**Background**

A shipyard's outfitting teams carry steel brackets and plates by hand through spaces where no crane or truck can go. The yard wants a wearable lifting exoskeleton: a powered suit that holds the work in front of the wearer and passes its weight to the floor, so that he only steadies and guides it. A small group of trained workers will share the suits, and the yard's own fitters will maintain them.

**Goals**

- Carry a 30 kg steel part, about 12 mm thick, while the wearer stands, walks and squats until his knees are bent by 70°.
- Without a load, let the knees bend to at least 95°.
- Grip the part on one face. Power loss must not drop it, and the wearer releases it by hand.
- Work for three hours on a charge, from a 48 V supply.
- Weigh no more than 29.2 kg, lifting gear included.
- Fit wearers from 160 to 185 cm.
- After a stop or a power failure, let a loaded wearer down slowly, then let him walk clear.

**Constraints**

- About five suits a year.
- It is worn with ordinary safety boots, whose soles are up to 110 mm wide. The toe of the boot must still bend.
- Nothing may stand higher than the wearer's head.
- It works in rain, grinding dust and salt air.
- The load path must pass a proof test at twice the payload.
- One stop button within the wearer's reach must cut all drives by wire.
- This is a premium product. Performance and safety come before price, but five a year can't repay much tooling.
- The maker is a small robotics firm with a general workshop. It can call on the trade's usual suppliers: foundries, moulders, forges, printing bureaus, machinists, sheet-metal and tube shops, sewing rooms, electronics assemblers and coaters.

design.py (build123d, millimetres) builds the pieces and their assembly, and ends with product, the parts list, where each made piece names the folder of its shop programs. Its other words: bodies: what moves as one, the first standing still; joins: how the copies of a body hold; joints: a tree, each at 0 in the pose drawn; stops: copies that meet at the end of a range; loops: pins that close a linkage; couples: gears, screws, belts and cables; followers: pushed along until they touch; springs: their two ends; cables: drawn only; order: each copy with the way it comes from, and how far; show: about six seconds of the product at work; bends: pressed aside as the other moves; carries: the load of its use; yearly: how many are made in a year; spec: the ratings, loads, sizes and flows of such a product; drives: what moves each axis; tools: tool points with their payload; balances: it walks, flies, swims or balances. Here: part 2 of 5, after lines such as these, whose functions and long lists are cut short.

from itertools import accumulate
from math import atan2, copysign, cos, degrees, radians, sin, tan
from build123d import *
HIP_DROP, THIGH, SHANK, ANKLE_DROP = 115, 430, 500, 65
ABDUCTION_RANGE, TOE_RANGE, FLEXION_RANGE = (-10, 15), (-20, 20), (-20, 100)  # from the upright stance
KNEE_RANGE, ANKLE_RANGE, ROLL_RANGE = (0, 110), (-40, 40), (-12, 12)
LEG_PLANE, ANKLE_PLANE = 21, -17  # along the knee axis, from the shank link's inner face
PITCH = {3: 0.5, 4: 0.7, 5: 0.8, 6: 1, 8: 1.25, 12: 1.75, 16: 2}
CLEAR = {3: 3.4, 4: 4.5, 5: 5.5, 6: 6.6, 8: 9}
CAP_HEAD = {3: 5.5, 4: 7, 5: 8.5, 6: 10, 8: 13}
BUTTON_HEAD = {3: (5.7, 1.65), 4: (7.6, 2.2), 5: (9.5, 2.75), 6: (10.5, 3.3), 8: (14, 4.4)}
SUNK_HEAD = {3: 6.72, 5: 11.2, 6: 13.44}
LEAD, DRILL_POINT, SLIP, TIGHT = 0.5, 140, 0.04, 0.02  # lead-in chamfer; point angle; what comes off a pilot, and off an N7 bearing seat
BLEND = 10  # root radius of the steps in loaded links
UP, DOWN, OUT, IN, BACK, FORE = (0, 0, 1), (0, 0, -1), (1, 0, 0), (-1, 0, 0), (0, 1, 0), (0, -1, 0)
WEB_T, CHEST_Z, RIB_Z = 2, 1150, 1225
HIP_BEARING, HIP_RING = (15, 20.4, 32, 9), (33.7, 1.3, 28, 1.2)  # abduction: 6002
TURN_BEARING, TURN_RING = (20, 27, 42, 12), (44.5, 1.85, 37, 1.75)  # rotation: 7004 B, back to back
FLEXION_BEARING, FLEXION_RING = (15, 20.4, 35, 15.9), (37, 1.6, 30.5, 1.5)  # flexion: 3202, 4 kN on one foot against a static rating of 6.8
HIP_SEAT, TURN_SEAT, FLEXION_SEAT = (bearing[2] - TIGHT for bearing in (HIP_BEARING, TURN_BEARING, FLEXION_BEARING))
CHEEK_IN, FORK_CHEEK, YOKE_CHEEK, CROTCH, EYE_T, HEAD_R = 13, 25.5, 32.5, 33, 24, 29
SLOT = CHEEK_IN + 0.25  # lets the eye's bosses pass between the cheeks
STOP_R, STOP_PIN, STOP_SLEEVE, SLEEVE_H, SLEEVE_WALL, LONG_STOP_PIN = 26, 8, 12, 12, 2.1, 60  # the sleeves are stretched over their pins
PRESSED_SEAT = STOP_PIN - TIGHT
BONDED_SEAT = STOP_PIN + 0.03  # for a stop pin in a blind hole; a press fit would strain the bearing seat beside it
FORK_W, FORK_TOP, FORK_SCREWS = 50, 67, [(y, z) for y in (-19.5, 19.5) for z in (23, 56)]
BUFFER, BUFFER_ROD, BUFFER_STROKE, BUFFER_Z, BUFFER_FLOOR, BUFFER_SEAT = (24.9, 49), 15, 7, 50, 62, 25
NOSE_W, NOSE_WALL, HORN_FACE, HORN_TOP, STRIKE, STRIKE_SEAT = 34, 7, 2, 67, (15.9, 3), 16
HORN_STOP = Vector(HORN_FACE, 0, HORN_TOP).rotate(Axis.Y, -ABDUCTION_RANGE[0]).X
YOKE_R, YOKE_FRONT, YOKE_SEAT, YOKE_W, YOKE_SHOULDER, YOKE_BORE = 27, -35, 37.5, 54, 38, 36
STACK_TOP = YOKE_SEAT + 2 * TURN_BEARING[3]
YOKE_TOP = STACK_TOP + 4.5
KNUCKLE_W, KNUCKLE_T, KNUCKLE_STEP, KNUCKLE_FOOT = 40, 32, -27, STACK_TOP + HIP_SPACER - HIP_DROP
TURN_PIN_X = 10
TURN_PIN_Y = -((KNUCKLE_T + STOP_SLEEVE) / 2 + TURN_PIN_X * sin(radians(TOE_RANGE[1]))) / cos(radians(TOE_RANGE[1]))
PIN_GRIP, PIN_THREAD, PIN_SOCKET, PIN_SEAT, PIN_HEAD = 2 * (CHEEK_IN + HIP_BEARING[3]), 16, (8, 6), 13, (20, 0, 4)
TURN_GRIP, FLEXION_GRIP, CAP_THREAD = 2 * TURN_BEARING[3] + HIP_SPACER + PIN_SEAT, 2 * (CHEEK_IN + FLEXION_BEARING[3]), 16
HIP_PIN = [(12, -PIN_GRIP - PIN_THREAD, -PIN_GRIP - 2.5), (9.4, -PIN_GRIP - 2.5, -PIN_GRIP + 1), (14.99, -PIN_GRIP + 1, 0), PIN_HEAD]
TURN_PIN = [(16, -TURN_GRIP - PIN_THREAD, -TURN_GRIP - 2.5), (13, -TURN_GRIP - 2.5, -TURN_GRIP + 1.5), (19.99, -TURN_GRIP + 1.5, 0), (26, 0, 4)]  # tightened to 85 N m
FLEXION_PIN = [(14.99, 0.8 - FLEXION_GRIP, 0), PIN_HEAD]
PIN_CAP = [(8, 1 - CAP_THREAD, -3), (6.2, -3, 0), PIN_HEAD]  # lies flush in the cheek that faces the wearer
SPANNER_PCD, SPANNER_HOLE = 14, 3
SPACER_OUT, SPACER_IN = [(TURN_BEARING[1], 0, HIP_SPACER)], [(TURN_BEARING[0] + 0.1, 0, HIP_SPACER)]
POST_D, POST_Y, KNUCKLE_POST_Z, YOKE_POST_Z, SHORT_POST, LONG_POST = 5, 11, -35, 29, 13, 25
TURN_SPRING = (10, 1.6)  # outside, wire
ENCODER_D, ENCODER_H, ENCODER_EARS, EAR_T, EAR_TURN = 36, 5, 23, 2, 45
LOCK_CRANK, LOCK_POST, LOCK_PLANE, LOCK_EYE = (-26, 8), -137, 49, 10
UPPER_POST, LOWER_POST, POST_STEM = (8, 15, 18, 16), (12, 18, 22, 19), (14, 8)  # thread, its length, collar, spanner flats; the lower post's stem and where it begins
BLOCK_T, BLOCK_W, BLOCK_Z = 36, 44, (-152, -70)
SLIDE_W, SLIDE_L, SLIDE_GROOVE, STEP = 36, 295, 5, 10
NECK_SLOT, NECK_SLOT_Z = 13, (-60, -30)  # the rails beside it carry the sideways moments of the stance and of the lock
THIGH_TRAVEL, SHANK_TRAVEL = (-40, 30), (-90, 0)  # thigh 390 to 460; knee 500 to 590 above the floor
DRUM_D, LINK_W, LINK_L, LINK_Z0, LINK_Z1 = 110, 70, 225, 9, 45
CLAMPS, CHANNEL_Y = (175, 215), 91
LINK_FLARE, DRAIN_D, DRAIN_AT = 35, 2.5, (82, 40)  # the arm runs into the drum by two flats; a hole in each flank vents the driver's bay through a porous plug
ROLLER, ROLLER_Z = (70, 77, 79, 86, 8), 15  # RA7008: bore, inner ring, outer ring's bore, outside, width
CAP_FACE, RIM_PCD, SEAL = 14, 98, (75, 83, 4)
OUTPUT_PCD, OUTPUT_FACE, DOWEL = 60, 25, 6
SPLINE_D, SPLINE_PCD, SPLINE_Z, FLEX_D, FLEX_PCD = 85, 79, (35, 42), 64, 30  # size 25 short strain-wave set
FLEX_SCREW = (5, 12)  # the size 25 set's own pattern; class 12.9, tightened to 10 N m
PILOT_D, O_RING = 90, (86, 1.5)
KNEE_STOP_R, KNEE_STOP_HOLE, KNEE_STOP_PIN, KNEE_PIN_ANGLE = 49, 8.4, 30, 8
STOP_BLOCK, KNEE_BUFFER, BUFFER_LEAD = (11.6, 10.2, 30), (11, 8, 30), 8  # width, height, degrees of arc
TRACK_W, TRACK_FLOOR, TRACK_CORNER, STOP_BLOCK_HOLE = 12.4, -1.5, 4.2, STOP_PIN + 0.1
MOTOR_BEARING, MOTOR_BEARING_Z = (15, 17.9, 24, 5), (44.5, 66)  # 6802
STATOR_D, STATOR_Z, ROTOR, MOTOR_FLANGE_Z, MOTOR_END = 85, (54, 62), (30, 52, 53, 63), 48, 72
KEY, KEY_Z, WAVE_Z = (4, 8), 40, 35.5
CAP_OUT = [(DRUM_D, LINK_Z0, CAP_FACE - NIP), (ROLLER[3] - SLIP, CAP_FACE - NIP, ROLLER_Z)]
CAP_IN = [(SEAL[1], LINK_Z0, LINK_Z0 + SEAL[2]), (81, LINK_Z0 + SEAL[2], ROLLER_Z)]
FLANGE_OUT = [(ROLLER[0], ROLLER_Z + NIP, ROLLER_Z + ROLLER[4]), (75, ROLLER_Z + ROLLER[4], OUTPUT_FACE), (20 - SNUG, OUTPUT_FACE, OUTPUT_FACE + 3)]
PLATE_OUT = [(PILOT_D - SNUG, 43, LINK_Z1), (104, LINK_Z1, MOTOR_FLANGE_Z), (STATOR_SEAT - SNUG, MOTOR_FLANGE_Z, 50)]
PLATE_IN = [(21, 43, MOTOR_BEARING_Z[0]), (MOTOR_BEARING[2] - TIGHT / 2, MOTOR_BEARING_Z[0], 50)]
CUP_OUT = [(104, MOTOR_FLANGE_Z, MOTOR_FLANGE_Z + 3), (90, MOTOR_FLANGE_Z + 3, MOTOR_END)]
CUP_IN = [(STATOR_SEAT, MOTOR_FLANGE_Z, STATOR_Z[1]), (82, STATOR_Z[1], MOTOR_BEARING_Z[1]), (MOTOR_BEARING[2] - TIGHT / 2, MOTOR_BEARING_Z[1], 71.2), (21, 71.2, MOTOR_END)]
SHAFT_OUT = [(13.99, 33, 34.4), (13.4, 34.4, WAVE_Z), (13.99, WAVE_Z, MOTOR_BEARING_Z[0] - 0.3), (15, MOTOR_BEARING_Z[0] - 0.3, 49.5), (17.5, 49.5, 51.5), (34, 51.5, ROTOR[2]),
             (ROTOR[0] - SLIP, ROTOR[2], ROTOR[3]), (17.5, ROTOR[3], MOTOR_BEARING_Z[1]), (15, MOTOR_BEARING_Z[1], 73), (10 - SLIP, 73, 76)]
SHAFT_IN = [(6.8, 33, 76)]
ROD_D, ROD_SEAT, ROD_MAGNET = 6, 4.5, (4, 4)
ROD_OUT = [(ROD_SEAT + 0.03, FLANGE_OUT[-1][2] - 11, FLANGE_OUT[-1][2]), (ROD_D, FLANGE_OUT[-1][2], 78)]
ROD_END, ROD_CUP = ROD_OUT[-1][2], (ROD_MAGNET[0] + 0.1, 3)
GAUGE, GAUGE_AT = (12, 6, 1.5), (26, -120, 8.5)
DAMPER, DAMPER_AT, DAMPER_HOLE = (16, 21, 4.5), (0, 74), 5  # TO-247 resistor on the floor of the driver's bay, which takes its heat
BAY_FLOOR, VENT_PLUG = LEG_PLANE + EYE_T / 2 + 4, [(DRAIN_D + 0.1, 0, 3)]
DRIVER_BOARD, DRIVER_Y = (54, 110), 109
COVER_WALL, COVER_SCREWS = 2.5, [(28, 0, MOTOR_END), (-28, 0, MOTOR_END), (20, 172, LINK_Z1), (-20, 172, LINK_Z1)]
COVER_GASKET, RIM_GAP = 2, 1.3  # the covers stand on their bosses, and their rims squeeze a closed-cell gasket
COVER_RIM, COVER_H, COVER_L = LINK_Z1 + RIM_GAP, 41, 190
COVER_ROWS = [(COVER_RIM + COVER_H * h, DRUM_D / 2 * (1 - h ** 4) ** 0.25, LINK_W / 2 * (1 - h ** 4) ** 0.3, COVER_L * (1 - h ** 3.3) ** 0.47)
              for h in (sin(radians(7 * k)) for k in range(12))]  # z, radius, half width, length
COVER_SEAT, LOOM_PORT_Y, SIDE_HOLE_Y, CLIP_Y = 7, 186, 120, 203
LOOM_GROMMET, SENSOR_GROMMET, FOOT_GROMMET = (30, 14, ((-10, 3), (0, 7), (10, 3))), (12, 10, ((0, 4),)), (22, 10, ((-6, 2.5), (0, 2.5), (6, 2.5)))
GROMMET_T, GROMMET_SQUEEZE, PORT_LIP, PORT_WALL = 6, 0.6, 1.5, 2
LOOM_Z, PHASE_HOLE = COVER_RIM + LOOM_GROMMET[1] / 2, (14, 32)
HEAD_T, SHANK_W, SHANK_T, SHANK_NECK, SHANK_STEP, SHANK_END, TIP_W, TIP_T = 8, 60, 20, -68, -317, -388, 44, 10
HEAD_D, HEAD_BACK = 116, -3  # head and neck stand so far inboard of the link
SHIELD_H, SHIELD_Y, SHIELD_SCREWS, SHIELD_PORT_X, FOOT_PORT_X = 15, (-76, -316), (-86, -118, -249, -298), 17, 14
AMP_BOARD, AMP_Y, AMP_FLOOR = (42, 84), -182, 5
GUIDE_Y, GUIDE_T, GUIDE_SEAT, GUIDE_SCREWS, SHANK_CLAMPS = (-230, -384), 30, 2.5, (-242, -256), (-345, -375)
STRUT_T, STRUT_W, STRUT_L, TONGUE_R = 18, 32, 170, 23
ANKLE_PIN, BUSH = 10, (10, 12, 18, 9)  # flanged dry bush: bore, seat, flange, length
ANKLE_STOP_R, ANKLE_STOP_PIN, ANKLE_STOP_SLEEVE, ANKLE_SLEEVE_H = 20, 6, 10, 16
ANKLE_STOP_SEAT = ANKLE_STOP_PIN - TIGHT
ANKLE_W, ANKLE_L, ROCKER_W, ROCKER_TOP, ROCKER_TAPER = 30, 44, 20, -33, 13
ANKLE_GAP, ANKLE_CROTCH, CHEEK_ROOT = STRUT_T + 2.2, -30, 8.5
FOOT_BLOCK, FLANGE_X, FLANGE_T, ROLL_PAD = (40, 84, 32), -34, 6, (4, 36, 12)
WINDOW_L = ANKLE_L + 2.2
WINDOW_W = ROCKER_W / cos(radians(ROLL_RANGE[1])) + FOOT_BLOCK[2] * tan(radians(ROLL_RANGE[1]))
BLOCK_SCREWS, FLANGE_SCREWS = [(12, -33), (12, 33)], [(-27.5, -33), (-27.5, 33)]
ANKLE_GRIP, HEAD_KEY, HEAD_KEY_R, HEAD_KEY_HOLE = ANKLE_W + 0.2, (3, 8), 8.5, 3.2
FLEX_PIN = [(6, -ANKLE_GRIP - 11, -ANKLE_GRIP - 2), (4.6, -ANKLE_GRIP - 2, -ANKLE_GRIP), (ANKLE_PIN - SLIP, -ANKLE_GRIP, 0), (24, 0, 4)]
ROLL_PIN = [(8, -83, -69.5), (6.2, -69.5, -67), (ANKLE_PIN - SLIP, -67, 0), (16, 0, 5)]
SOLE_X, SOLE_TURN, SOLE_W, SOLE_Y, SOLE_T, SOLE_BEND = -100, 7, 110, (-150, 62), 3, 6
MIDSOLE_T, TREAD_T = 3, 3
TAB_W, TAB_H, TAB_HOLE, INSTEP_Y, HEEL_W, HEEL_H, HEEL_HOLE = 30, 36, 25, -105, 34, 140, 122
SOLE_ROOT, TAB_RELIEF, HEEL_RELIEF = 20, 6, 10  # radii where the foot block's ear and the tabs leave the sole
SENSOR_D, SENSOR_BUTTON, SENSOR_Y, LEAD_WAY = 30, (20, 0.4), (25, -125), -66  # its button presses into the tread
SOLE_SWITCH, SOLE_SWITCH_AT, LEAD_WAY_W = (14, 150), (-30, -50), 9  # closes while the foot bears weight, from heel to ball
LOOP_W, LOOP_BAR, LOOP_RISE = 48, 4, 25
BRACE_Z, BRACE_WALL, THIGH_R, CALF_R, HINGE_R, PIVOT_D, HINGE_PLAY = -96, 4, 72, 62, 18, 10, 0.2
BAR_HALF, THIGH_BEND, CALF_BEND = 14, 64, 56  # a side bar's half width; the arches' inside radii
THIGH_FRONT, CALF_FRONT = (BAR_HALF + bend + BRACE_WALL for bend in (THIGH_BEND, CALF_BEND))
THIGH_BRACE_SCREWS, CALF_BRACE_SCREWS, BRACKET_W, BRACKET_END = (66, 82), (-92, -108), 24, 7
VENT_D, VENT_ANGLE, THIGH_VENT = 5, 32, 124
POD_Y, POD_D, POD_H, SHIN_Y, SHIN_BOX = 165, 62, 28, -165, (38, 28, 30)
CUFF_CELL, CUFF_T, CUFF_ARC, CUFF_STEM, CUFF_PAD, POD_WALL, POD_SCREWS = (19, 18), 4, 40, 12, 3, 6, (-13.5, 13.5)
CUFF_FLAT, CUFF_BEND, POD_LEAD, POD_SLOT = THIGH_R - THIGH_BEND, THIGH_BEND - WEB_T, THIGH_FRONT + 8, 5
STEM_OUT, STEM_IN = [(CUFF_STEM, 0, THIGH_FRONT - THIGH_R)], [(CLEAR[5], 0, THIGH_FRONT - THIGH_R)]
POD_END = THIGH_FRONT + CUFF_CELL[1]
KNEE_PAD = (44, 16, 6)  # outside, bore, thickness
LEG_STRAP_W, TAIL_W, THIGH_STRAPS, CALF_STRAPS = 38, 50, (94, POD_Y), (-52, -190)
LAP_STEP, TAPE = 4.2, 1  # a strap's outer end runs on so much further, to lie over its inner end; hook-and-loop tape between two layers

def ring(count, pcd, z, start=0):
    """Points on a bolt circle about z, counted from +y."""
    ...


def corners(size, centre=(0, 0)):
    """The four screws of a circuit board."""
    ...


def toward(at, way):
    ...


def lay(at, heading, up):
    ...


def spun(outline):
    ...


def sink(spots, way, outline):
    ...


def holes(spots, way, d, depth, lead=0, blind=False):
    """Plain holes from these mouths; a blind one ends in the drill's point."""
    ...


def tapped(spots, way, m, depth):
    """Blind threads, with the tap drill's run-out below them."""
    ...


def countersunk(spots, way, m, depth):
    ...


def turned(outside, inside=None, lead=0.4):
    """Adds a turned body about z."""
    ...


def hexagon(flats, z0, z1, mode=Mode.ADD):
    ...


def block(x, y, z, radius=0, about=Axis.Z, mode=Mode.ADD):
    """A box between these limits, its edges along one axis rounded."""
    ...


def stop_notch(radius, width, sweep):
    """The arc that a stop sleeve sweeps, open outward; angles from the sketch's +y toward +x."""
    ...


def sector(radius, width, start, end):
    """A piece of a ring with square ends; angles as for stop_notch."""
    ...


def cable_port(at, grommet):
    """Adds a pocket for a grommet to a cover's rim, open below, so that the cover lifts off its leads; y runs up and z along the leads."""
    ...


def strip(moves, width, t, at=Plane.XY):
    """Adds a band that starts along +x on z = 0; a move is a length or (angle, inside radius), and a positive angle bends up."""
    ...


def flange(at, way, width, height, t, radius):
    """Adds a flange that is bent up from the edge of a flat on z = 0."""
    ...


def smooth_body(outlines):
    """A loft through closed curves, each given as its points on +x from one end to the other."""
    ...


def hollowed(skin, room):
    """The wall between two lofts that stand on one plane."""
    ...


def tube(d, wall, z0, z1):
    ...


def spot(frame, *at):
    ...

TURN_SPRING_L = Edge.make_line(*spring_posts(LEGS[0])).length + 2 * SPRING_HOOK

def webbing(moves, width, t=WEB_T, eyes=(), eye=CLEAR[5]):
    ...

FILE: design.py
# ================================================================ hip
def bearing_cheeks(way, cheek, bearing, circlip):
    """One seat through both cheeks for two bearings, each behind a circlip."""
    way = Vector(way)
    for end in (way, -way):
        holes([end * cheek], -end, bearing[2] - TIGHT, cheek, LEAD)
        holes([end * (CHEEK_IN + bearing[3])], end, *circlip[:2])


def hip_eye(way):
    """The pin's bore, with a boss on each face that bears on a bearing's inner ring."""
    way = Vector(way)
    with Locations(toward((0, 0, 0), way)):
        Cylinder(10, 2 * CHEEK_IN)
    for end in (way, -way):
        holes([end * CHEEK_IN], -end, HIP_BEARING[0], CHEEK_IN, LEAD)


def make_hip_fork():
    nose = BUFFER_FLOOR + NOSE_WALL
    with BuildPart() as fork:
        with BuildSketch(Plane.XZ) as outline:
            Circle(FORK_W / 2)
            Polygon((-FORK_W / 2, 0), (FORK_W / 2, 0), (FORK_W / 2, CROTCH), (nose, CROTCH), (nose, FORK_TOP), (-FORK_W / 2, FORK_TOP), align=None)
            fillet(outline.vertices().sort_by_distance((FORK_W / 2, CROTCH, 0))[0], 11)
            fillet(outline.vertices().filter_by(lambda v: v.X > nose - 1 or v.Y > FORK_TOP - 1), 3)
        extrude(amount=FORK_CHEEK, both=True)
        for s in (1, -1):
            block((FORK_W / 2 + 11, 2 * nose), (s * NOSE_W / 2, s * FORK_W), (0, 2 * FORK_TOP), mode=Mode.SUBTRACT)
        block((-FORK_W, nose), (-SLOT, SLOT), (-FORK_W, CROTCH), mode=Mode.SUBTRACT)
        block((-FORK_W, HORN_STOP), (-SLOT, SLOT), (0, FORK_TOP), mode=Mode.SUBTRACT)
        bearing_cheeks(BACK, FORK_CHEEK, HIP_BEARING, HIP_RING)
        holes([(0, 0, BUFFER_Z)], OUT, BUFFER_SEAT, BUFFER_FLOOR)
        holes([(0, 0, BUFFER_Z)], OUT, CLEAR[6], nose)
        tapped([(-FORK_W / 2, *s) for s in FORK_SCREWS], OUT, 6, 17)
    return fork.part


def make_hip_knuckle():
    """The back of its horn lies on a pad at full abduction."""
    half, lean = KNUCKLE_W / 2, radians(ABDUCTION_RANGE[1])
    back = (ROLL_PAD[0] - FORK_W / 2) / cos(lean)
    with BuildPart() as knuckle:
        with BuildSketch(Plane.XZ) as outline:
            Polygon((-half, KNUCKLE_FOOT), (half, KNUCKLE_FOOT), (half, 8), (HORN_FACE, CROTCH), (HORN_FACE, HORN_TOP), (back + HORN_TOP * tan(lean), HORN_TOP),
                    (-half, (-half - back) / tan(lean)), align=None)
            fillet(outline.vertices().filter_by(lambda v: 0 < v.Y < HORN_TOP - 1), 12)
        extrude(amount=EYE_T / 2, both=True)
        block((-half, half), (-KNUCKLE_T / 2, KNUCKLE_T / 2), (KNUCKLE_FOOT, KNUCKLE_STEP))
        hip_eye(BACK)
        tapped([(0, 0, KNUCKLE_FOOT)], UP, TURN_PIN[0][0], PIN_SEAT + PIN_THREAD + 1)
        holes([(0, 0, KNUCKLE_FOOT)], UP, TURN_BEARING[0], PIN_SEAT, LEAD)
        holes([(HORN_FACE, 0, BUFFER_Z)], IN, STRIKE_SEAT, STRIKE[1])
        tapped([(half, s * POST_Y, KNUCKLE_POST_Z) for s in (1, -1)], IN, 5, 9.5)
    return knuckle.part


def hip_encoder(side):
    """Where the flexion encoder sits on the yoke."""
    return Rot(X=EAR_TURN) * lay((side * YOKE_CHEEK, 0, 0), UP, (side, 0, 0))


def make_hip_yoke():
    with BuildPart() as yoke:
        with BuildSketch(Plane.YZ) as outline:
            with BuildLine():
                chin = CenterArc((0, 0), YOKE_R, 0, -145)
                Polyline(chin @ 1, (YOKE_FRONT, (chin @ 1).Y + ((chin @ 1).X - YOKE_FRONT) * tan(radians(55))), (YOKE_FRONT, YOKE_TOP), (YOKE_R, YOKE_TOP), chin @ 0)
            make_face()
            fillet(outline.vertices().group_by(Axis.Y)[-1], 2)
        extrude(amount=YOKE_CHEEK, both=True)
        block((-SLOT, SLOT), (-FORK_W, FORK_W), (-FORK_W, CROTCH), mode=Mode.SUBTRACT)
        bearing_cheeks(OUT, YOKE_CHEEK, FLEXION_BEARING, FLEXION_RING)
        holes([(0, 0, YOKE_TOP)], DOWN, TURN_SEAT, YOKE_TOP - YOKE_SEAT, LEAD)
        holes([(0, 0, YOKE_TOP)], DOWN, YOKE_BORE, YOKE_TOP - CROTCH)
        holes([(0, 0, STACK_TOP)], UP, *TURN_RING[:2])
        holes([(s * TURN_PIN_X, TURN_PIN_Y, YOKE_TOP) for s in (1, -1)], DOWN, BONDED_SEAT, 14, LEAD, blind=True)
        for s in (1, -1):  # tapped on both sides, so that one yoke serves both legs
            block((s * YOKE_W / 2, s * FORK_W), (-FORK_W, FORK_W), (YOKE_SHOULDER, YOKE_TOP), mode=Mode.SUBTRACT)
            holes([(s * YOKE_CHEEK, 0, STOP_R)], (-s, 0, 0), PRESSED_SEAT, YOKE_CHEEK, LEAD)
            holes([(s * YOKE_CHEEK, *LOCK_CRANK)], (-s, 0, 0), 8, YOKE_CHEEK - SLOT)
            tapped([spot(hip_encoder(s), *at) for at in ring(2, 2 * ENCODER_EARS, 0)], (-s, 0, 0), 3, 7)
            tapped([(s * YOKE_CHEEK, POST_Y, YOKE_POST_Z)], (-s, 0, 0), 5, 9.5)
    return yoke.part


def pin_socket(steps):
    """Across flats and depth, by the size of the shank."""
    shank = steps[-2][0]
    return (12, 8) if shank > 16 else PIN_SOCKET if shank > 12 else (5, 4)


def headed_pin(steps):
    """A pin with a threaded end and a hexagon socket in its head."""
    flats, depth = pin_socket(steps)
    top = steps[-1][2]
    with BuildPart() as pin:
        turned(steps)
        holes([(0, 0, top)], DOWN, flats, depth + 1.5, blind=True)
        hexagon(flats, top - depth, top, Mode.SUBTRACT)
    return pin.part


def make_hip_pin():
    return headed_pin(HIP_PIN)


def make_turn_pin():
    return headed_pin(TURN_PIN)


def make_flexion_pin():
    with BuildPart() as pin:
        add(headed_pin(FLEXION_PIN))
        tapped([(0, 0, FLEXION_PIN[0][1])], UP, PIN_CAP[0][0], CAP_THREAD)
    return pin.part


def make_pin_cap():
    with BuildPart() as cap:
        turned(PIN_CAP)
        holes(ring(2, SPANNER_PCD, PIN_HEAD[2]), DOWN, SPANNER_HOLE, PIN_HEAD[2])
    return cap.part


def make_hip_spacer():
    with BuildPart() as spacer:
        turned(SPACER_OUT, SPACER_IN, 0.3)
    return spacer.part


def stop_sleeve(outside, length):
    with BuildPart() as sleeve:
        tube(outside, SLEEVE_WALL, 0, length)
    return sleeve.part


def make_hip_stop_sleeve():
    return stop_sleeve(STOP_SLEEVE, SLEEVE_H)


def make_ankle_stop_sleeve():
    return stop_sleeve(ANKLE_STOP_SLEEVE, ANKLE_SLEEVE_H)


def make_centring_spring():
    with BuildPart() as spring:
        tube(*TURN_SPRING, 0, TURN_SPRING_L)
    return spring.part


def post_steps(post, face, stem=None):
    """A thread and its relief, a collar, the journal of the lock's eye and a groove for a DIN 6799 6 clip."""
    m, length, collar, _ = post
    seat, relief = LOCK_PLANE - LOCK_EYE / 2 - face - 0.1, round(2.3 * PITCH[m])
    clip = seat + LOCK_EYE + 0.2
    body = [(collar, 0, stem[1]), (*stem, seat)] if stem else [(collar, 0, seat)]
    return [(m, -length, -relief), (0.8 * m, -relief, 0), *body, (8 - SLIP, seat, clip), (6, clip, clip + 0.75), (8 - SLIP, clip + 0.75, clip + 2.5)]


UPPER_STEPS, LOWER_STEPS = post_steps(UPPER_POST, YOKE_CHEEK), post_steps(LOWER_POST, BLOCK_T / 2, POST_STEM)


def lock_post(steps, flats):
    collar, _, top = steps[2]
    with BuildPart() as post:
        turned(steps)
        for s in (1, -1):  # spanner flats
            block((s * flats / 2, s * collar), (-collar, collar), (top - 6, top), mode=Mode.SUBTRACT)
    return post.part


def make_upper_lock_post():
    return lock_post(UPPER_STEPS, UPPER_POST[3])


def make_lower_lock_post():
    return lock_post(LOWER_STEPS, LOWER_POST[3])


def setting_holes(first, last, travel):
    """The row that two screws at these places use over the whole travel."""
    return range(first + travel[0], last + travel[1] + 1, STEP)


def make_thigh_slide():
    with BuildPart() as slide:
        with BuildSketch(Plane.YZ) as outline:
            Circle(HEAD_R)
            Rectangle(SLIDE_W, SLIDE_L, align=(Align.CENTER, Align.MAX))
            half = [(SLIDE_W / 2, BLOCK_Z[0] - 8), (BLOCK_W / 2, BLOCK_Z[0]), (BLOCK_W / 2, BLOCK_Z[1]), (SLIDE_W / 2, BLOCK_Z[1] + 8)]
            Polygon(*half, *[(-y, z) for y, z in half[::-1]], align=None)
            fillet(outline.vertices().group_by(Axis.Y)[0], 8)
            fillet(outline.vertices().filter_by(lambda v: abs(abs(v.X) - SLIDE_W / 2) < 0.1 and BLOCK_Z[0] - 9 < v.Y < 0), 8.5)
            add(stop_notch(STOP_R, STOP_SLEEVE, (-FLEXION_RANGE[1], -FLEXION_RANGE[0])), mode=Mode.SUBTRACT)
            with Locations((0, sum(NECK_SLOT_Z) / 2)):
                SlotOverall(NECK_SLOT_Z[1] - NECK_SLOT_Z[0], NECK_SLOT, rotation=90, mode=Mode.SUBTRACT)
        extrude(amount=EYE_T / 2, both=True)
        block((-BLOCK_T / 2, BLOCK_T / 2), (-BLOCK_W / 2, BLOCK_W / 2), BLOCK_Z)
        block((-BLOCK_T, BLOCK_T), (-15, 15), (LOCK_POST + 12, BLOCK_Z[1] - 6), 7, Axis.X, Mode.SUBTRACT)
        hip_eye(OUT)
        for s in (1, -1):
            block((s * (EYE_T / 2 - SLIDE_GROOVE), s * EYE_T), (-13, 13), (3 - SLIDE_L, BLOCK_Z[0] - 8), 7, Axis.X, Mode.SUBTRACT)
        holes([(BLOCK_T / 2, 0, LOCK_POST)], IN, LOWER_POST[0], BLOCK_T)  # tapped right through, for the lock's post on either leg
        holes([(BLOCK_T, 0, -z) for z in setting_holes(THIGH - CLAMPS[1], THIGH - CLAMPS[0], THIGH_TRAVEL)], IN, CLEAR[6], 2 * BLOCK_T)
    return slide.part


# ================================================================ knee
KNEE_SWEEP = (KNEE_RANGE[1] - KNEE_RANGE[0] - BUFFER_LEAD) / 2  # half of the free travel
STOP_ANGLE, BUFFER_FACE = KNEE_RANGE[1] - KNEE_SWEEP, KNEE_SWEEP + STOP_BLOCK[2] / 2
BUFFER_END = BUFFER_FACE + KNEE_BUFFER[2]
TRACK_END = BUFFER_END - degrees((TRACK_W - KNEE_BUFFER[0]) / 2 / KNEE_STOP_R)


def knee_stop_pins(z, sides=(1, -1)):
    """The stop block stands at the front, which is -x on the left leg."""
    return [ring(1, 2 * KNEE_STOP_R, z, -side * STOP_ANGLE + k * KNEE_PIN_ANGLE)[0] for side in sides for k in (1, -1)]


def board_bay(size, y, floor, top):
    """A cross-shaped pocket that leaves a tapped boss under each corner of a board."""
    x, length = size[0] / 2, size[1] / 2
    with BuildSketch(Plane((0, y, floor))) as bay:
        Rectangle(2 * x - 16, 2 * length + 4)
        Rectangle(2 * x + 4, 2 * length - 18)
        fillet(bay.vertices(), 4.5)
    extrude(bay.sketch, top - floor, mode=Mode.SUBTRACT)
    tapped([(*s, top) for s in corners(size, (0, y))], DOWN, 3, 7.5)


def link_outline(length):
    flare = radians(LINK_FLARE)
    crease = (DRUM_D - LINK_W * cos(flare)) / 2 / sin(flare)
    half = [(DRUM_D / 2 * cos(flare), DRUM_D / 2 * sin(flare)), (LINK_W / 2, crease), (LINK_W / 2, length)]
    with BuildSketch(mode=Mode.PRIVATE) as outline:
        Circle(DRUM_D / 2)
        Polygon(*half, *[(-x, y) for x, y in half[::-1]], align=None)
        fillet(outline.vertices().filter_by(lambda v: v.Y > crease - 1), 6)
    return outline.sketch

def make_thigh_link():
    channel = LEG_PLANE + EYE_T / 2
    with BuildPart() as link:
        with BuildSketch(Plane.XY.offset(LINK_Z0)):
            add(link_outline(LINK_L))
        extrude(amount=LINK_Z1 - LINK_Z0)
        # inboard: bearing cap, crossed-roller bearing, stop pin, slide and brace
        with BuildSketch(Plane.XY.offset(LINK_Z0)):
            Circle(DRUM_D / 2 + 0.5)
            Rectangle(2 * DRUM_D, 96)
        extrude(amount=CAP_FACE - LINK_Z0, mode=Mode.SUBTRACT)
        holes([(0, 0, CAP_FACE)], UP, ROLLER[3], ROLLER_Z + ROLLER[4] - CAP_FACE, LEAD)
        holes([(0, 0, CAP_FACE)], UP, 81, OUTPUT_FACE + 1 - CAP_FACE)
        holes([(0, 0, CAP_FACE)], UP, FLEX_D + 4, LINK_Z1)
        tapped(ring(6, RIM_PCD, CAP_FACE, 30), UP, 3, 6.5)
        holes(knee_stop_pins(CAP_FACE), UP, BONDED_SEAT, 18, LEAD, blind=True)
        block((-SLIDE_W / 2 - 0.05, SLIDE_W / 2 + 0.05), (CHANNEL_Y, 2 * LINK_L), (0, channel), 7, mode=Mode.SUBTRACT)
        tapped([(0, y, LINK_Z0) for y in THIGH_BRACE_SCREWS], UP, 5, 13)
        for s in (1, -1):
            block((s * 13, s * 31), (60, CHANNEL_Y - 4), (0, channel - 2), 6.5, mode=Mode.SUBTRACT)
            block((s * (LINK_W / 2 - 9), s * LINK_W), (125, LINK_L - 13), (15, channel), 5.5, Axis.X, Mode.SUBTRACT)
        # outboard: circular spline, motor, driver board and cover
        holes([(0, 0, LINK_Z1)], DOWN, PILOT_D, LINK_Z1 - PLATE_OUT[0][1] + 0.8 * O_RING[1], LEAD)
        holes([(0, 0, LINK_Z1)], DOWN, SPLINE_D, LINK_Z1 - SPLINE_Z[0])
        tapped(ring(12, SPLINE_PCD, SPLINE_Z[0], 15), DOWN, 3, 6)
        tapped(ring(6, RIM_PCD, LINK_Z1), DOWN, 3, 7.5)
        board_bay(DRIVER_BOARD, DRIVER_Y, BAY_FLOOR, LINK_Z1)
        tapped([(*DAMPER_AT, BAY_FLOOR)], DOWN, 3, 7)
        for s in (1, -1):
            holes([(s * LINK_W / 2, *DRAIN_AT)], (-s, 0, 0), DRAIN_D, LINK_W / 4)
        tapped(COVER_SCREWS[2:], DOWN, 3, 7.5)
        holes([(0, y, LINK_Z1) for y in CLAMPS], DOWN, 6, LINK_Z1 - channel)
    return link.part


def make_bearing_cap():
    with BuildPart() as cap:
        turned(CAP_OUT, CAP_IN, 0.3)
        countersunk(ring(6, RIM_PCD, LINK_Z0, 30), UP, 3, CAP_FACE - LINK_Z0)
        holes(knee_stop_pins(LINK_Z0), UP, KNEE_STOP_HOLE, CAP_FACE - LINK_Z0)
    return cap.part


def output_dowels(z):
    return ring(2, OUTPUT_PCD, z, 90)


def output_screws(z):
    return ring(8, OUTPUT_PCD, z, 22.5)


def make_output_flange():
    inner, outer = FLANGE_OUT[0][1], FLANGE_OUT[-1][2]
    with BuildPart() as output:
        turned(FLANGE_OUT)
        holes(output_screws(inner), UP, 5, OUTPUT_FACE - inner)
        holes(output_dowels(inner), UP, DOWEL, OUTPUT_FACE - inner, LEAD)
        holes(ring(9, FLEX_PCD, inner), UP, FLEX_SCREW[0], OUTPUT_FACE - inner)
        holes([(0, 0, inner)], UP, ROD_SEAT, outer - inner, LEAD)
    return output.part


def make_motor_plate():
    with BuildPart() as plate:
        turned(PLATE_OUT, PLATE_IN, 0.3)
        with BuildSketch(Plane.XY.offset(PLATE_OUT[0][1])):  # room for the spline's screw heads
            Circle(SPLINE_D / 2 + 0.5)
            Circle(16, mode=Mode.SUBTRACT)
        extrude(amount=2.5, mode=Mode.SUBTRACT)
        holes(ring(6, RIM_PCD, LINK_Z1), UP, CLEAR[3], MOTOR_FLANGE_Z - LINK_Z1)
    return plate.part


def make_motor_cup():
    with BuildPart() as cup:
        turned(CUP_OUT, CUP_IN, 0.3)
        holes(ring(6, RIM_PCD, MOTOR_FLANGE_Z), UP, CLEAR[3], 3)
        holes(ring(2, 2 * ENCODER_EARS, MOTOR_END) + COVER_SCREWS[:2], DOWN, 3, MOTOR_END - MOTOR_BEARING_Z[1])
        holes([(*PHASE_HOLE, MOTOR_END)], DOWN, 8, MOTOR_END - MOTOR_BEARING_Z[1])
    return cup.part


def make_rotor_shaft():
    with BuildPart() as shaft:
        turned(SHAFT_OUT, SHAFT_IN, 0.3)
        with BuildSketch(Plane((4.5, 0, KEY_Z), x_dir=UP, z_dir=OUT)):  # DIN 6885 keyway
            SlotOverall(KEY[1], KEY[0])
        extrude(amount=3, mode=Mode.SUBTRACT)
    return shaft.part


def make_encoder_rod():
    """Pressed into the output flange up to its shoulder; its cup centres the magnet, and the motor slides off over both."""
    with BuildPart() as rod:
        turned(ROD_OUT, lead=0.2)
        holes([(0, 0, ROD_END)], DOWN, *ROD_CUP)
    return rod.part


def make_knee_stop_block():
    width, high, arc = STOP_BLOCK
    with BuildPart() as stop:
        with BuildSketch() as outline:
            add(sector(KNEE_STOP_R, width, -arc / 2, arc / 2))
            fillet(outline.vertices(), TRACK_CORNER)
        extrude(amount=high)
        holes(knee_stop_pins(high, [0]), DOWN, STOP_BLOCK_HOLE, high, 0.3)
    return stop.part


def make_knee_buffer():
    """Hard polyurethane, 70 Shore D; turned over for the track's other end, and renewed after a hit at full speed."""
    width, high, _ = KNEE_BUFFER
    with BuildPart() as buffer:
        with BuildSketch():
            add(sector(KNEE_STOP_R, width, BUFFER_FACE, BUFFER_END))
            with Locations(ring(1, 2 * KNEE_STOP_R, 0, BUFFER_END)):
                Circle(width / 2)
        extrude(amount=high)
    return buffer.part


def cover_outline(z, radius, half, length):
    """Round over the motor, and drawn out up the thigh over the driver."""
    drum = [(radius * sin(radians(a)), -radius * cos(radians(a)), z) for a in range(0, 127, 21)]
    neck, end = 1.04 * radius, length - 0.62 * half
    arm = [(half, neck + (end - neck) * f, z) for f in (0, 0.2, 0.5, 0.8, 1)]
    return drum + arm + [(0.78 * half, length - 0.17 * half, z), (0, length, z)]


def cover_body(inset):
    top = COVER_ROWS[-1][0]
    return smooth_body([cover_outline(z - inset * (z - COVER_RIM) / (top - COVER_RIM), r - inset, half - inset, length - inset) for z, r, half, length in COVER_ROWS])


def port(at, way):
    """Where a grommet stands on a cover's gasket, with its leads along this way."""
    return lay(at, Vector(UP).cross(Vector(way)), way)


LOOM_PORT = port((0, LOOM_PORT_Y, COVER_RIM), BACK)
SIDE_PORTS = {s: port((s * (LINK_W - GROMMET_T) / 2, SIDE_HOLE_Y, COVER_RIM), OUT) for s in (1, -1)}
UPPER_PORTS = [port((s * SHIELD_PORT_X, SHIELD_Y[0] - GROMMET_T / 2 - PORT_LIP, SHANK_T + RIM_GAP), BACK) for s in (1, -1)]
FOOT_PORT = port((FOOT_PORT_X, SHIELD_Y[1] + GROMMET_T / 2 + PORT_LIP, SHANK_T + RIM_GAP), BACK)


def cover_feet(spots):
    """The ends of the bosses, which pass through the gasket."""
    with Locations(*spots):
        Cylinder(4, RIM_GAP + 1, align=(Align.CENTER, Align.CENTER, Align.MIN))


def knee_cover(side):
    skin, mid_wall, room = (cover_body(share * COVER_WALL) for share in (0, 0.5, 1))
    with BuildPart() as cover:
        add(hollowed(skin, room), clean=False)
        add([mid_wall & Solid.make_cylinder(6, COVER_H, Plane(at)) for at in COVER_SCREWS], clean=False)
        cover_feet(COVER_SCREWS[2:])
        sink(COVER_SCREWS, UP, [(0, 0), (CLEAR[3] / 2, 0), (CLEAR[3] / 2, COVER_SEAT), (3.2, COVER_SEAT), (3.2, 40), (0, 40)])
        cable_port(LOOM_PORT, LOOM_GROMMET)
        cable_port(SIDE_PORTS[side], SENSOR_GROMMET)
    return cover.part


def make_left_knee_cover():
    return knee_cover(1)


def make_right_knee_cover():
    return knee_cover(-1)


def make_knee_gasket():
    """Reaches in to the motor and the driver, and covers the hole of the lower clamp screw."""
    width, end = DRIVER_BOARD[0] + 2, DRIVER_Y + DRIVER_BOARD[1] / 2 + 2
    with BuildPart() as gasket:
        with BuildSketch():
            add(link_outline(LOOM_PORT_Y + GROMMET_T))
            Circle(CUP_OUT[0][0] / 2 + 0.1, mode=Mode.SUBTRACT)
            Rectangle(width, end, align=(Align.CENTER, Align.MIN), mode=Mode.SUBTRACT)
            with Locations(*[at[:2] for at in COVER_SCREWS[2:]]):
                Circle(4.5, mode=Mode.SUBTRACT)
        extrude(amount=COVER_GASKET)
    return gasket.part


def grommet(width, high, leads):
    """A knife cut from each hole to the lower edge lets the lead in with its plug on"""
    with BuildPart() as seal:
        block((-width / 2, width / 2), (0, high), (0, GROMMET_T))
        for x, d in leads:
            holes([(x, high / 2, 0)], UP, d, GROMMET_T)
    return seal.part


def make_loom_grommet():
    return grommet(*LOOM_GROMMET)


def make_sensor_grommet():
    return grommet(*SENSOR_GROMMET)


def make_foot_grommet():
    return grommet(*FOOT_GROMMET)


# ================================================================ shank, ankle and foot
def make_shank_link():
    with BuildPart() as link:
        with BuildSketch(Plane.XY.offset(HEAD_BACK)) as outline:
            Circle(HEAD_D / 2)
            Polygon((SHANK_W / 2, 0), (-SHANK_W / 2, 0), (-SHANK_W / 2, SHANK_STEP), (-TIP_W / 2, SHANK_STEP - 20), (-TIP_W / 2, SHANK_END),
                    (TIP_W / 2, SHANK_END), (TIP_W / 2, SHANK_STEP - 20), (SHANK_W / 2, SHANK_STEP), align=None)
            fillet(outline.vertices().filter_by(lambda v: -DRUM_D / 2 < v.Y < -10), 20)
            fillet(outline.vertices().filter_by(lambda v: v.Y < SHANK_STEP - 1), 9)
        extrude(amount=SHANK_T - HEAD_BACK)
        block((-DRUM_D, DRUM_D), (SHANK_NECK, DRUM_D), (HEAD_T, 2 * SHANK_T), BLEND, Axis.X, Mode.SUBTRACT)
        block((-DRUM_D, DRUM_D), (2 * SHANK_END, SHANK_NECK), (-2 * SHANK_T, 0), BLEND, Axis.X, Mode.SUBTRACT)
        with BuildSketch():
            add(sector(KNEE_STOP_R, TRACK_W, -TRACK_END, TRACK_END))
            with Locations(*[ring(1, 2 * KNEE_STOP_R, 0, s * TRACK_END)[0] for s in (1, -1)]):
                Circle(TRACK_W / 2)
        extrude(amount=SHANK_T, mode=Mode.SUBTRACT)
        with BuildSketch(Plane.XY.offset(TRACK_FLOOR)) as travel:
            add(sector(KNEE_STOP_R, TRACK_W, -BUFFER_FACE - BUFFER_LEAD, BUFFER_FACE + BUFFER_LEAD))
            fillet(travel.vertices(), TRACK_CORNER)
        extrude(amount=-TRACK_FLOOR, mode=Mode.SUBTRACT)
        block((-DRUM_D, DRUM_D), (2 * SHANK_END, SHANK_STEP), (TIP_T, SHANK_T), mode=Mode.SUBTRACT)
        add(spun([(0, HEAD_T), (SEAL[0] / 2, HEAD_T), (SEAL[0] / 2, ROLLER_Z - LEAD), (SEAL[0] / 2 - LEAD, ROLLER_Z), (0, ROLLER_Z)]))  # the hub, on which the seal runs
        holes([(0, 0, ROLLER_Z)], DOWN, 46, ROLLER_Z)
        holes(output_screws(0), UP, CLEAR[5], ROLLER_Z)
        holes(output_screws(HEAD_BACK), UP, 9.5, 7 - HEAD_BACK)
        holes(output_dowels(ROLLER_Z), DOWN, DOWEL, ROLLER_Z - HEAD_BACK, LEAD)
        board_bay(AMP_BOARD, AMP_Y, AMP_FLOOR, SHANK_T)
        for s in (1, -1):
            for y in ((SHIELD_Y[0] - 8, AMP_Y + AMP_BOARD[1] / 2 + 6), (SHIELD_Y[1] + 8, AMP_Y - AMP_BOARD[1] / 2 - 6)):
                block((s * 8, s * GAUGE_AT[0]), y, (AMP_FLOOR, SHANK_T), 6.5, mode=Mode.SUBTRACT)
        tapped([(0, y, SHANK_T) for y in SHIELD_SCREWS], DOWN, 3, 7.5)
        tapped([(0, y, 0) for y in CALF_BRACE_SCREWS + GUIDE_SCREWS], UP, 5, 12.5)
        holes([(0, y, 0) for y in SHANK_CLAMPS], UP, CLEAR[6], TIP_T)
    return link.part


def make_shank_cover():
    x, rim, top, w = SHANK_W / 2, SHANK_T + RIM_GAP, SHANK_T + SHIELD_H, 2
    with BuildPart() as cover:
        block((-x, x), SHIELD_Y, (rim, top), 3)
        fillet(cover.edges().group_by(Axis.Z)[-1], 2.5)
        block((w - x, x - w), (SHIELD_Y[0] - w, SHIELD_Y[1] + w), (rim, top - w), 2, mode=Mode.SUBTRACT)
        with Locations(*[(0, y, rim) for y in SHIELD_SCREWS]):
            Cylinder(5.5, top - rim - 1, align=(Align.CENTER, Align.CENTER, Align.MIN))
        cover_feet([(0, y, SHANK_T) for y in SHIELD_SCREWS])
        holes([(0, y, top) for y in SHIELD_SCREWS], DOWN, 6.4, SHIELD_H - COVER_SEAT)
        holes([(0, y, top) for y in SHIELD_SCREWS], DOWN, CLEAR[3], SHIELD_H)
        for at in UPPER_PORTS:
            cable_port(at, SENSOR_GROMMET)
        cable_port(FOOT_PORT, FOOT_GROMMET)
    return cover.part


def make_shank_gasket():
    x, land = SHANK_W / 2, GROMMET_T + 2 * PORT_LIP
    with BuildPart() as gasket:
        block((-x, x), SHIELD_Y, (0, COVER_GASKET), 3)
        block((-GAUGE_AT[0], GAUGE_AT[0]), (SHIELD_Y[0] - land, SHIELD_Y[1] + land), (0, COVER_GASKET), 3, mode=Mode.SUBTRACT)
        holes([(0, SHIELD_SCREWS[0], 0)], UP, 9, COVER_GASKET)
    return gasket.part


def make_shank_guide():
    floor = ANKLE_PLANE + STRUT_T / 2
    with BuildPart() as guide:
        with BuildSketch(Plane.YZ):
            Polygon((GUIDE_Y[0], 0), (GUIDE_Y[1], 0), (GUIDE_Y[1], -GUIDE_T), (GUIDE_Y[1] + 14, -GUIDE_T), (GUIDE_Y[0], -3), align=None)
        extrude(amount=TIP_W / 2, both=True)
        block((-STRUT_W / 2 - 0.05, STRUT_W / 2 + 0.05), (0, 2 * SHANK_END), (floor, -2 * GUIDE_T), mode=Mode.SUBTRACT)
        holes([(0, y, 0) for y in SHANK_CLAMPS], DOWN, CLEAR[6], GUIDE_T)
        holes([(0, y, 0) for y in GUIDE_SCREWS], DOWN, CLEAR[5], GUIDE_T)
        holes([(0, y, -GUIDE_SEAT) for y in GUIDE_SCREWS], DOWN, 10, GUIDE_T)
    return guide.part


def make_shank_slide():
    with BuildPart() as slide:
        with BuildSketch(Plane.YZ) as outline:
            Circle(TONGUE_R)
            Rectangle(STRUT_W, STRUT_L, align=(Align.CENTER, Align.MIN))
            fillet(outline.vertices().group_by(Axis.Y)[-1], 5)
            fillet(outline.vertices().filter_by(lambda v: 1 < v.Y < TONGUE_R), 12)
            add(stop_notch(ANKLE_STOP_R, ANKLE_STOP_SLEEVE, [180 + a for a in ANKLE_RANGE]), mode=Mode.SUBTRACT)
        extrude(amount=STRUT_T / 2, both=True)
        for s in (1, -1):
            holes([(s * STRUT_T / 2, 0, 0)], (-s, 0, 0), BUSH[1], STRUT_T, LEAD)
        holes([(STRUT_T, 0, z) for z in setting_holes(SHANK + SHANK_CLAMPS[1], SHANK + SHANK_CLAMPS[0], SHANK_TRAVEL)], IN, 6, 2 * STRUT_T)
    return slide.part


def make_ankle_knuckle():
    with BuildPart() as knuckle:
        with BuildSketch(Plane.YZ):
            Circle(ANKLE_L / 2)
            Rectangle(ANKLE_L, ANKLE_DROP + ROCKER_W / 2, align=(Align.CENTER, Align.MAX))
        extrude(amount=ANKLE_W / 2, both=True)
        with BuildSketch(Plane.XZ):  # the rocker that hangs in the foot block
            with Locations((0, -ANKLE_DROP)):
                Circle(ROCKER_W / 2)
            half = [(ROCKER_W / 2, -ANKLE_DROP), (ROCKER_W / 2, ROCKER_TOP - ROCKER_TAPER), (ANKLE_W / 2, ROCKER_TOP), (ANKLE_W / 2, ANKLE_L)]
            Polygon(*half, *[(-x, z) for x, z in half[::-1]], align=None)
        extrude(amount=ANKLE_L, both=True, mode=Mode.INTERSECT)
        block((-ANKLE_GAP / 2, ANKLE_GAP / 2), (-ANKLE_L, ANKLE_L), (ANKLE_CROTCH, ANKLE_L), CHEEK_ROOT, Axis.Y, Mode.SUBTRACT)
        for s in (1, -1):
            holes([(s * ANKLE_W / 2, 0, 0)], (-s, 0, 0), ANKLE_PIN, ANKLE_W / 2, LEAD)
            holes([(s * ANKLE_W / 2, 0, -ANKLE_STOP_R)], (-s, 0, 0), ANKLE_STOP_SEAT, ANKLE_W / 2, LEAD)
            holes([(s * ANKLE_W / 2, 0, HEAD_KEY_R)], (-s, 0, 0), HEAD_KEY[0], ANKLE_W / 2, 0.3)
            holes([(0, s * ANKLE_L / 2, -ANKLE_DROP)], (0, -s, 0), BUSH[1], ANKLE_L / 2, LEAD)
    return knuckle.part


ROLL_BORE = 1 - ROLL_PIN[2][1]


def foot_block(side):
    x, y, z = (size / 2 for size in FOOT_BLOCK)
    with BuildPart() as foot:
        block((-x, x), (-y, y), (-z, z), 4)
        block((0, side * FLANGE_X), (-y, y), (-z, FLANGE_T - z), 4)
        block((-WINDOW_W / 2, WINDOW_W / 2), (-WINDOW_L / 2, WINDOW_L / 2), (-z, z), mode=Mode.SUBTRACT)
        holes([(i * (WINDOW_W / 2 - 2), j * (WINDOW_L / 2 - 2), z) for i in (1, -1) for j in (1, -1)], DOWN, 6.6, 2 * z)  # corner reliefs
        holes([(0, y, 0)], FORE, ANKLE_PIN, ROLL_BORE, LEAD, blind=True)
        holes([(0, -y, 0)], BACK, 8, y)  # M8 for the roll pin
        tapped([(side * a, b, -z) for a, b in BLOCK_SCREWS], UP, 5, 11)
        holes([(side * a, b, -z) for a, b in FLANGE_SCREWS], UP, CLEAR[5], FLANGE_T)
    return foot.part


def make_left_foot_block():
    return foot_block(1)


def make_right_foot_block():
    return foot_block(-1)


def make_ankle_pin():
    with BuildPart() as pin:
        add(headed_pin(FLEX_PIN))
        holes([(HEAD_KEY_R, 0, 0)], UP, HEAD_KEY_HOLE, FLEX_PIN[-1][2])
    return pin.part


def make_roll_pin():
    return headed_pin(ROLL_PIN)


def make_roll_pad():
    with BuildPart() as pad:
        block((-ROLL_PAD[1] / 2, ROLL_PAD[1] / 2), (-ROLL_PAD[2] / 2, ROLL_PAD[2] / 2), (0, ROLL_PAD[0]), 1)
    return pad.part


def under_block(side, x, y):
    """A point of the foot block, in the sole's coordinates."""
    return tuple(Vector(side * (x - SOLE_X), y).rotate(Axis.Z, -side * SOLE_TURN))[:2]


def sole_outline(side):
    x, y = FOOT_BLOCK[0] / 2, FOOT_BLOCK[1] / 2
    with BuildSketch(mode=Mode.PRIVATE) as sole:
        with Locations((0, sum(SOLE_Y) / 2)):
            Rectangle(SOLE_W, SOLE_Y[1] - SOLE_Y[0])
        fillet(sole.vertices().group_by(Axis.Y)[0], 22)
        fillet(sole.vertices().group_by(Axis.Y)[-1], 30)
        with Locations(under_block(side, (x + SOLE_X) / 2, 0)):
            RectangleRounded(x - SOLE_X, 2 * y, 4, rotation=-side * SOLE_TURN)
    return sole.sketch


def sole_screws(side):
    return [(*under_block(side, *s), 0) for s in BLOCK_SCREWS + FLANGE_SCREWS]


def foot_plate(side):
    """Stiff from the heel to the ball of the foot, where it ends, so that the boot's toe bends freely."""
    tab = SOLE_W / 2 + SOLE_BEND + SOLE_T
    with BuildPart() as plate:
        with BuildSketch() as flat:
            add(sole_outline(side))
            for s in (1, -1):
                root = under_block(side, SOLE_X + SOLE_W / 2, s * FOOT_BLOCK[1] / 2)
                fillet(flat.vertices().sort_by_distance((*root, 0))[0], SOLE_ROOT)
            with Locations((0, INSTEP_Y)), GridLocations(SOLE_W, TAB_W + 2 * TAB_RELIEF, 2, 2):
                Circle(TAB_RELIEF, mode=Mode.SUBTRACT)
            with Locations((0, SOLE_Y[1])), GridLocations(HEEL_W + 2 * HEEL_RELIEF, 0, 2, 1):
                Circle(HEEL_RELIEF, mode=Mode.SUBTRACT)
        extrude(amount=SOLE_T)
        for s in (1, -1):
            flange((s * SOLE_W / 2, INSTEP_Y), (s, 0, 0), TAB_W, TAB_H, SOLE_T, SOLE_BEND)
            holes([(s * tab, INSTEP_Y, TAB_HOLE)], (-s, 0, 0), CLEAR[5], SOLE_T)
        flange((0, SOLE_Y[1]), BACK, HEEL_W, HEEL_H, SOLE_T, SOLE_BEND)
        holes([(0, SOLE_Y[1] + SOLE_BEND, HEEL_HOLE)], BACK, CLEAR[5], SOLE_T)
        holes(sole_screws(side), UP, CLEAR[5], SOLE_T)
    return plate.part


def make_left_foot_plate():
    return foot_plate(1)


def make_right_foot_plate():
    return foot_plate(-1)


def rubber_sole():
    """Turned over for the right foot."""
    with BuildSketch(mode=Mode.PRIVATE) as sole:
        add(sole_outline(1))
        with Locations(*[s[:2] for s in sole_screws(1)]):
            Circle(5.5, mode=Mode.SUBTRACT)
    return sole.sketch


def make_midsole():
    """Beds the load cells and their leads between plate and tread."""
    with BuildPart() as midsole:
        with BuildSketch():
            add(rubber_sole())
            with Locations(*[(0, y) for y in SENSOR_Y]):
                Circle(SENSOR_D / 2 + 1, mode=Mode.SUBTRACT)
            with Locations((0, sum(SENSOR_Y) / 2)):
                Rectangle(7, SENSOR_Y[0] - SENSOR_Y[1], mode=Mode.SUBTRACT)
            with Locations((0, LEAD_WAY)):
                Circle(11, mode=Mode.SUBTRACT)
            with Locations(SOLE_SWITCH_AT):
                Rectangle(SOLE_SWITCH[0] + 1, SOLE_SWITCH[1] + 1, mode=Mode.SUBTRACT)
            with Locations((SOLE_SWITCH_AT[0], LEAD_WAY)):
                Rectangle(SOLE_W / 2 - SOLE_SWITCH_AT[0], LEAD_WAY_W, align=(Align.MIN, Align.CENTER), mode=Mode.SUBTRACT)
        extrude(amount=MIDSOLE_T)
    return midsole.part


def make_tread():
    with BuildPart() as tread:
        extrude(rubber_sole(), TREAD_T)
    return tread.part


INSTEP_HALF, INSTEP_R, INSTEP_RISE, INSTEP_EYE, INSTEP_TILT = SOLE_W / 2 + SOLE_BEND + SOLE_T, 54, 25, 12, 22


def make_instep_strap():
    """From the inner tab over the boot and through the loop on the outer tab; pulled tight, it lies back on itself with 85 mm of hook-and-loop tape."""
    corner = INSTEP_RISE - INSTEP_EYE + INSTEP_R - LOOP_RISE - WEB_T
    top = 2 * INSTEP_HALF + (WEB_T - LOOP_BAR) / 2 - WEB_T - INSTEP_R - corner
    layer = WEB_T + TAPE
    there = [INSTEP_RISE, (90, INSTEP_R), top, (90, corner), WEB_T]
    back = [WEB_T, (-90, corner + layer), top + LOOP_BAR - TAPE, (-55, INSTEP_R + layer)]
    return webbing([*there, (-180, LOOP_BAR / 2), *back], LEG_STRAP_W, eyes=[(INSTEP_EYE, 0)])


def lapped(over, under, width):
    """Adds a strap whose two ends run round the leg from the origin, and close one over the other with hook-and-loop tape."""
    strip(over, width, WEB_T)
    strip(under, width, WEB_T, Plane((0, 0, 0), x_dir=IN, z_dir=UP))


def make_ankle_strap():
    """Bolted to the heel tab at its middle; its ends lap by 90 mm in front."""
    with BuildPart() as strap:
        lapped(*[[20, (90, 35), 46 + step, (136, 55)] for step in (LAP_STEP, 0)], 50)
        holes([(0, 0, 0)], UP, CLEAR[5], WEB_T)
    return strap.part


# ================================================================ knee brace; a frame lies on one of its side bars, front at -x
def brace_blank(half, bend, outline, rounds):
    """A sheet that is rolled into two side bars and an arch, with this side view."""
    run = 3 * BAR_HALF
    with BuildPart() as sleeve:
        strip([run + BAR_HALF, (90, bend), 2 * (half - bend), (90, bend), run + BAR_HALF], 500, BRACE_WALL, Plane((run, 0, 0), x_dir=IN, z_dir=UP))
        outside = sleeve.faces().filter_by(Axis.Y, reverse=True).filter_by(lambda f: f.normal_at().dot(f.position_at(0.5, 0.5) - Vector(0, 0, half + BRACE_WALL)) > half)
    with BuildSketch() as view:
        Polygon(*outline, align=None)
        for corner, r in zip(outline, rounds):
            if r:
                fillet(view.vertices().sort_by_distance((*corner, 0))[0], r)
        Circle(BAR_HALF)
    prism = Solid.extrude(view.face().translate(DOWN), (0, 0, 3 * half))
    with BuildPart() as blank:
        thicken([face for skin in outside for face in (skin & prism).faces()], -BRACE_WALL)
    return blank.part


def thigh_blank():
    outline = [(BAR_HALF, 0), (BAR_HALF, 90), (30, 150), (16, 198), (-BAR_HALF + 6, 198), (-BAR_HALF, 184), (-100, 184), (-100, 146), (-BAR_HALF, 146), (-BAR_HALF, 0)]
    return brace_blank(THIGH_R, THIGH_BEND, outline, (0, 80, 30, 8, 8, 0, 0, 0, 30, 0))


def calf_blank():
    outline = [(-BAR_HALF, 0), (-BAR_HALF, -146), (-100, -146), (-100, -184), (-BAR_HALF, -184), (-BAR_HALF + 6, -212), (14, -212), (22, -160), (BAR_HALF, -90), (BAR_HALF, 0)]
    return brace_blank(CALF_R, CALF_BEND, outline, (0, 30, 0, 0, 0, 8, 8, 40, 80, 0))


def brace_holes(half, bend, arch, screws, in_bars=(), in_front=()):
    """(mouth, way, size, countersink) of each hole that is drilled after rolling; both bars have the same, so that one frame serves both legs."""
    middle, found = half + BRACE_WALL, []
    for s in (1, -1):
        ray = Vector(0, 0, s).rotate(Axis.Y, -s * VENT_ANGLE)
        found += [((0, y, middle + s * half), (0, 0, s), CLEAR[5], SUNK_HEAD[5]) for y in screws]
        found += [((0, y, middle + s * middle), (0, 0, -s), d, d) for y, d in ((0, PIVOT_D + 0.5), *in_bars)]
        found.append((Vector(-BAR_HALF, arch, middle + s * (half - bend)) + ray * (bend + BRACE_WALL), -ray, VENT_D, VENT_D))
    return found + [((-BAR_HALF - bend - BRACE_WALL, arch + y, middle), OUT, d, d) for y, d in in_front]


# the large hole in the bar passes the screw that sets the thigh's length
THIGH_HOLES = brace_holes(THIGH_R, THIGH_BEND, POD_Y, THIGH_BRACE_SCREWS, [(CLAMPS[0], CAP_HEAD[6] + 1), (THIGH_VENT, VENT_D)], [(0, CUFF_STEM + 0.5), *[(y, CLEAR[3]) for y in POD_SCREWS]])
CALF_HOLES = brace_holes(CALF_R, CALF_BEND, SHIN_Y, CALF_BRACE_SCREWS)


def brace_frame(blank, drilled):
    with BuildPart() as frame:
        add(blank)
        for mouth, way, d, countersink in drilled:
            holes([mouth], way, d, BRACE_WALL + 1, (countersink - d) / 2)
    return frame.part

def make_thigh_frame():
    return brace_frame(thigh_blank(), THIGH_HOLES)


def make_calf_frame():
    return brace_frame(calf_blank(), CALF_HOLES)


def saddle(half, bend):
    """Hollows a face to lie on a brace's arch."""
    front = BAR_HALF + bend + BRACE_WALL
    block((-half - BRACE_WALL, half + BRACE_WALL), (-100, 100), (-front, front), bend + BRACE_WALL, Axis.Y, Mode.SUBTRACT)


def brace_bracket(half, places, link):
    with BuildPart() as bracket:
        block((-BRACKET_W / 2, BRACKET_W / 2), (min(places) - BRACKET_END, max(places) + BRACKET_END), (half + BRACE_WALL, link - BRACE_Z), 6)
        holes([(0, y, half) for y in places], UP, CLEAR[5], -BRACE_Z)
    return bracket.part


def make_thigh_bracket():
    return brace_bracket(THIGH_R, THIGH_BRACE_SCREWS, LINK_Z0)


def make_calf_bracket():
    return brace_bracket(CALF_R, CALF_BRACE_SCREWS, 0)


def make_hinge_washer():
    with BuildPart() as spacer:
        turned([(2 * HINGE_R, CALF_R + BRACE_WALL + HINGE_PLAY, THIGH_R - HINGE_PLAY)])
        holes([(0, 0, 0)], UP, PIVOT_D + 0.5, THIGH_R)
    return spacer.part


def make_knee_pad():
    """Keeps the pivot screw's head off the knee."""
    d, bore, t = KNEE_PAD
    with BuildPart() as pad:
        tube(d, (d - bore) / 2, 0, t)
    return pad.part


def make_hinge_cap():
    """Its spigot is the pivot on which the calf frame turns."""
    grip = THIGH_R + BRACE_WALL - CALF_R + 0.3
    with BuildPart() as cap:
        with BuildSketch():
            SlotOverall(50, 2 * HINGE_R, rotation=90)
        extrude(amount=8)
        fillet(cap.edges().group_by(Axis.Z)[-1], 6)
        Cylinder(PIVOT_D / 2, grip, align=(Align.CENTER, Align.CENTER, Align.MAX))
        holes([(0, 0, -grip)], UP, 3.4, 17)
    return cap.part


def make_thigh_pod():
    """Holds the cuff's load cell on the thigh arch; the cell's lead slides in with it, along a slot that is open to the mouth."""
    with BuildPart() as pod:
        with BuildSketch(Plane.XY.offset(THIGH_FRONT - 9)):
            Circle(POD_D / 2)
        extrude(amount=POD_H + 9)
        fillet(pod.edges().group_by(Axis.Z)[-1], 16)
        holes([(0, 0, 0)], UP, CUFF_CELL[0] + 1, POD_END)
        holes([(0, 0, POD_END)], UP, CLEAR[5], POD_WALL)
        holes([(0, 0, POD_END + POD_WALL)], UP, BUTTON_HEAD[5][0] + 1, POD_H)
        holes([(0, y, THIGH_FRONT) for y in POD_SCREWS], UP, 2.3, 12)
        block((0, POD_D), (-POD_SLOT / 2, POD_SLOT / 2), (0, POD_LEAD + POD_SLOT / 2), 2, Axis.X, Mode.SUBTRACT)
        saddle(THIGH_R, THIGH_BEND)
    return pod.part


def make_cuff_plunger():
    """Passes through the arch and the strap's eye, from the load cell to the shoe"""
    with BuildPart() as stem:
        turned(STEM_OUT, STEM_IN, 0.3)
    return stem.part


def cuff_wings(t, radius):
    """Adds a band that follows the front of the thigh."""
    for way in (OUT, IN):
        strip([CUFF_FLAT, (CUFF_ARC, radius - t)], LEG_STRAP_W, t, Plane((0, 0, 0), x_dir=way, z_dir=UP))


def make_cuff_shoe():
    """Floats behind the arch, inside the thigh strap: the thigh pushes on its face and the strap pulls round its back, both through the load cell"""
    with BuildPart() as shoe:
        cuff_wings(CUFF_T, CUFF_BEND)
        countersunk([(0, 0, CUFF_T)], DOWN, 5, CUFF_T)
    return shoe.part


def make_cuff_pad():
    with BuildPart() as pad:
        cuff_wings(CUFF_PAD, CUFF_BEND - CUFF_T)
    return pad.part


def make_shin_box():
    """Houses the tilt sensor on the shin arch."""
    (w, h, d), front = SHIN_BOX, CALF_FRONT
    with BuildPart() as box:
        block((-w / 2, w / 2), (-h / 2, h / 2), (front - 5, front + d), 6)
        block((3 - w / 2, w / 2 - 3), (3 - h / 2, h / 2 - 3), (0, front + d - 5), 2, mode=Mode.SUBTRACT)
        block((3 - w / 2, w / 2 - 3), (3 - h / 2, h / 2 - 3), (front + d - 2, front + d), 3, mode=Mode.SUBTRACT)
        holes([(w / 2, 0, front + 14)], IN, 6, w)
        saddle(CALF_R, CALF_BEND)
    return box.part


def front_strap(radius):
    return webbing([6, (180, radius - WEB_T), 6], LEG_STRAP_W)
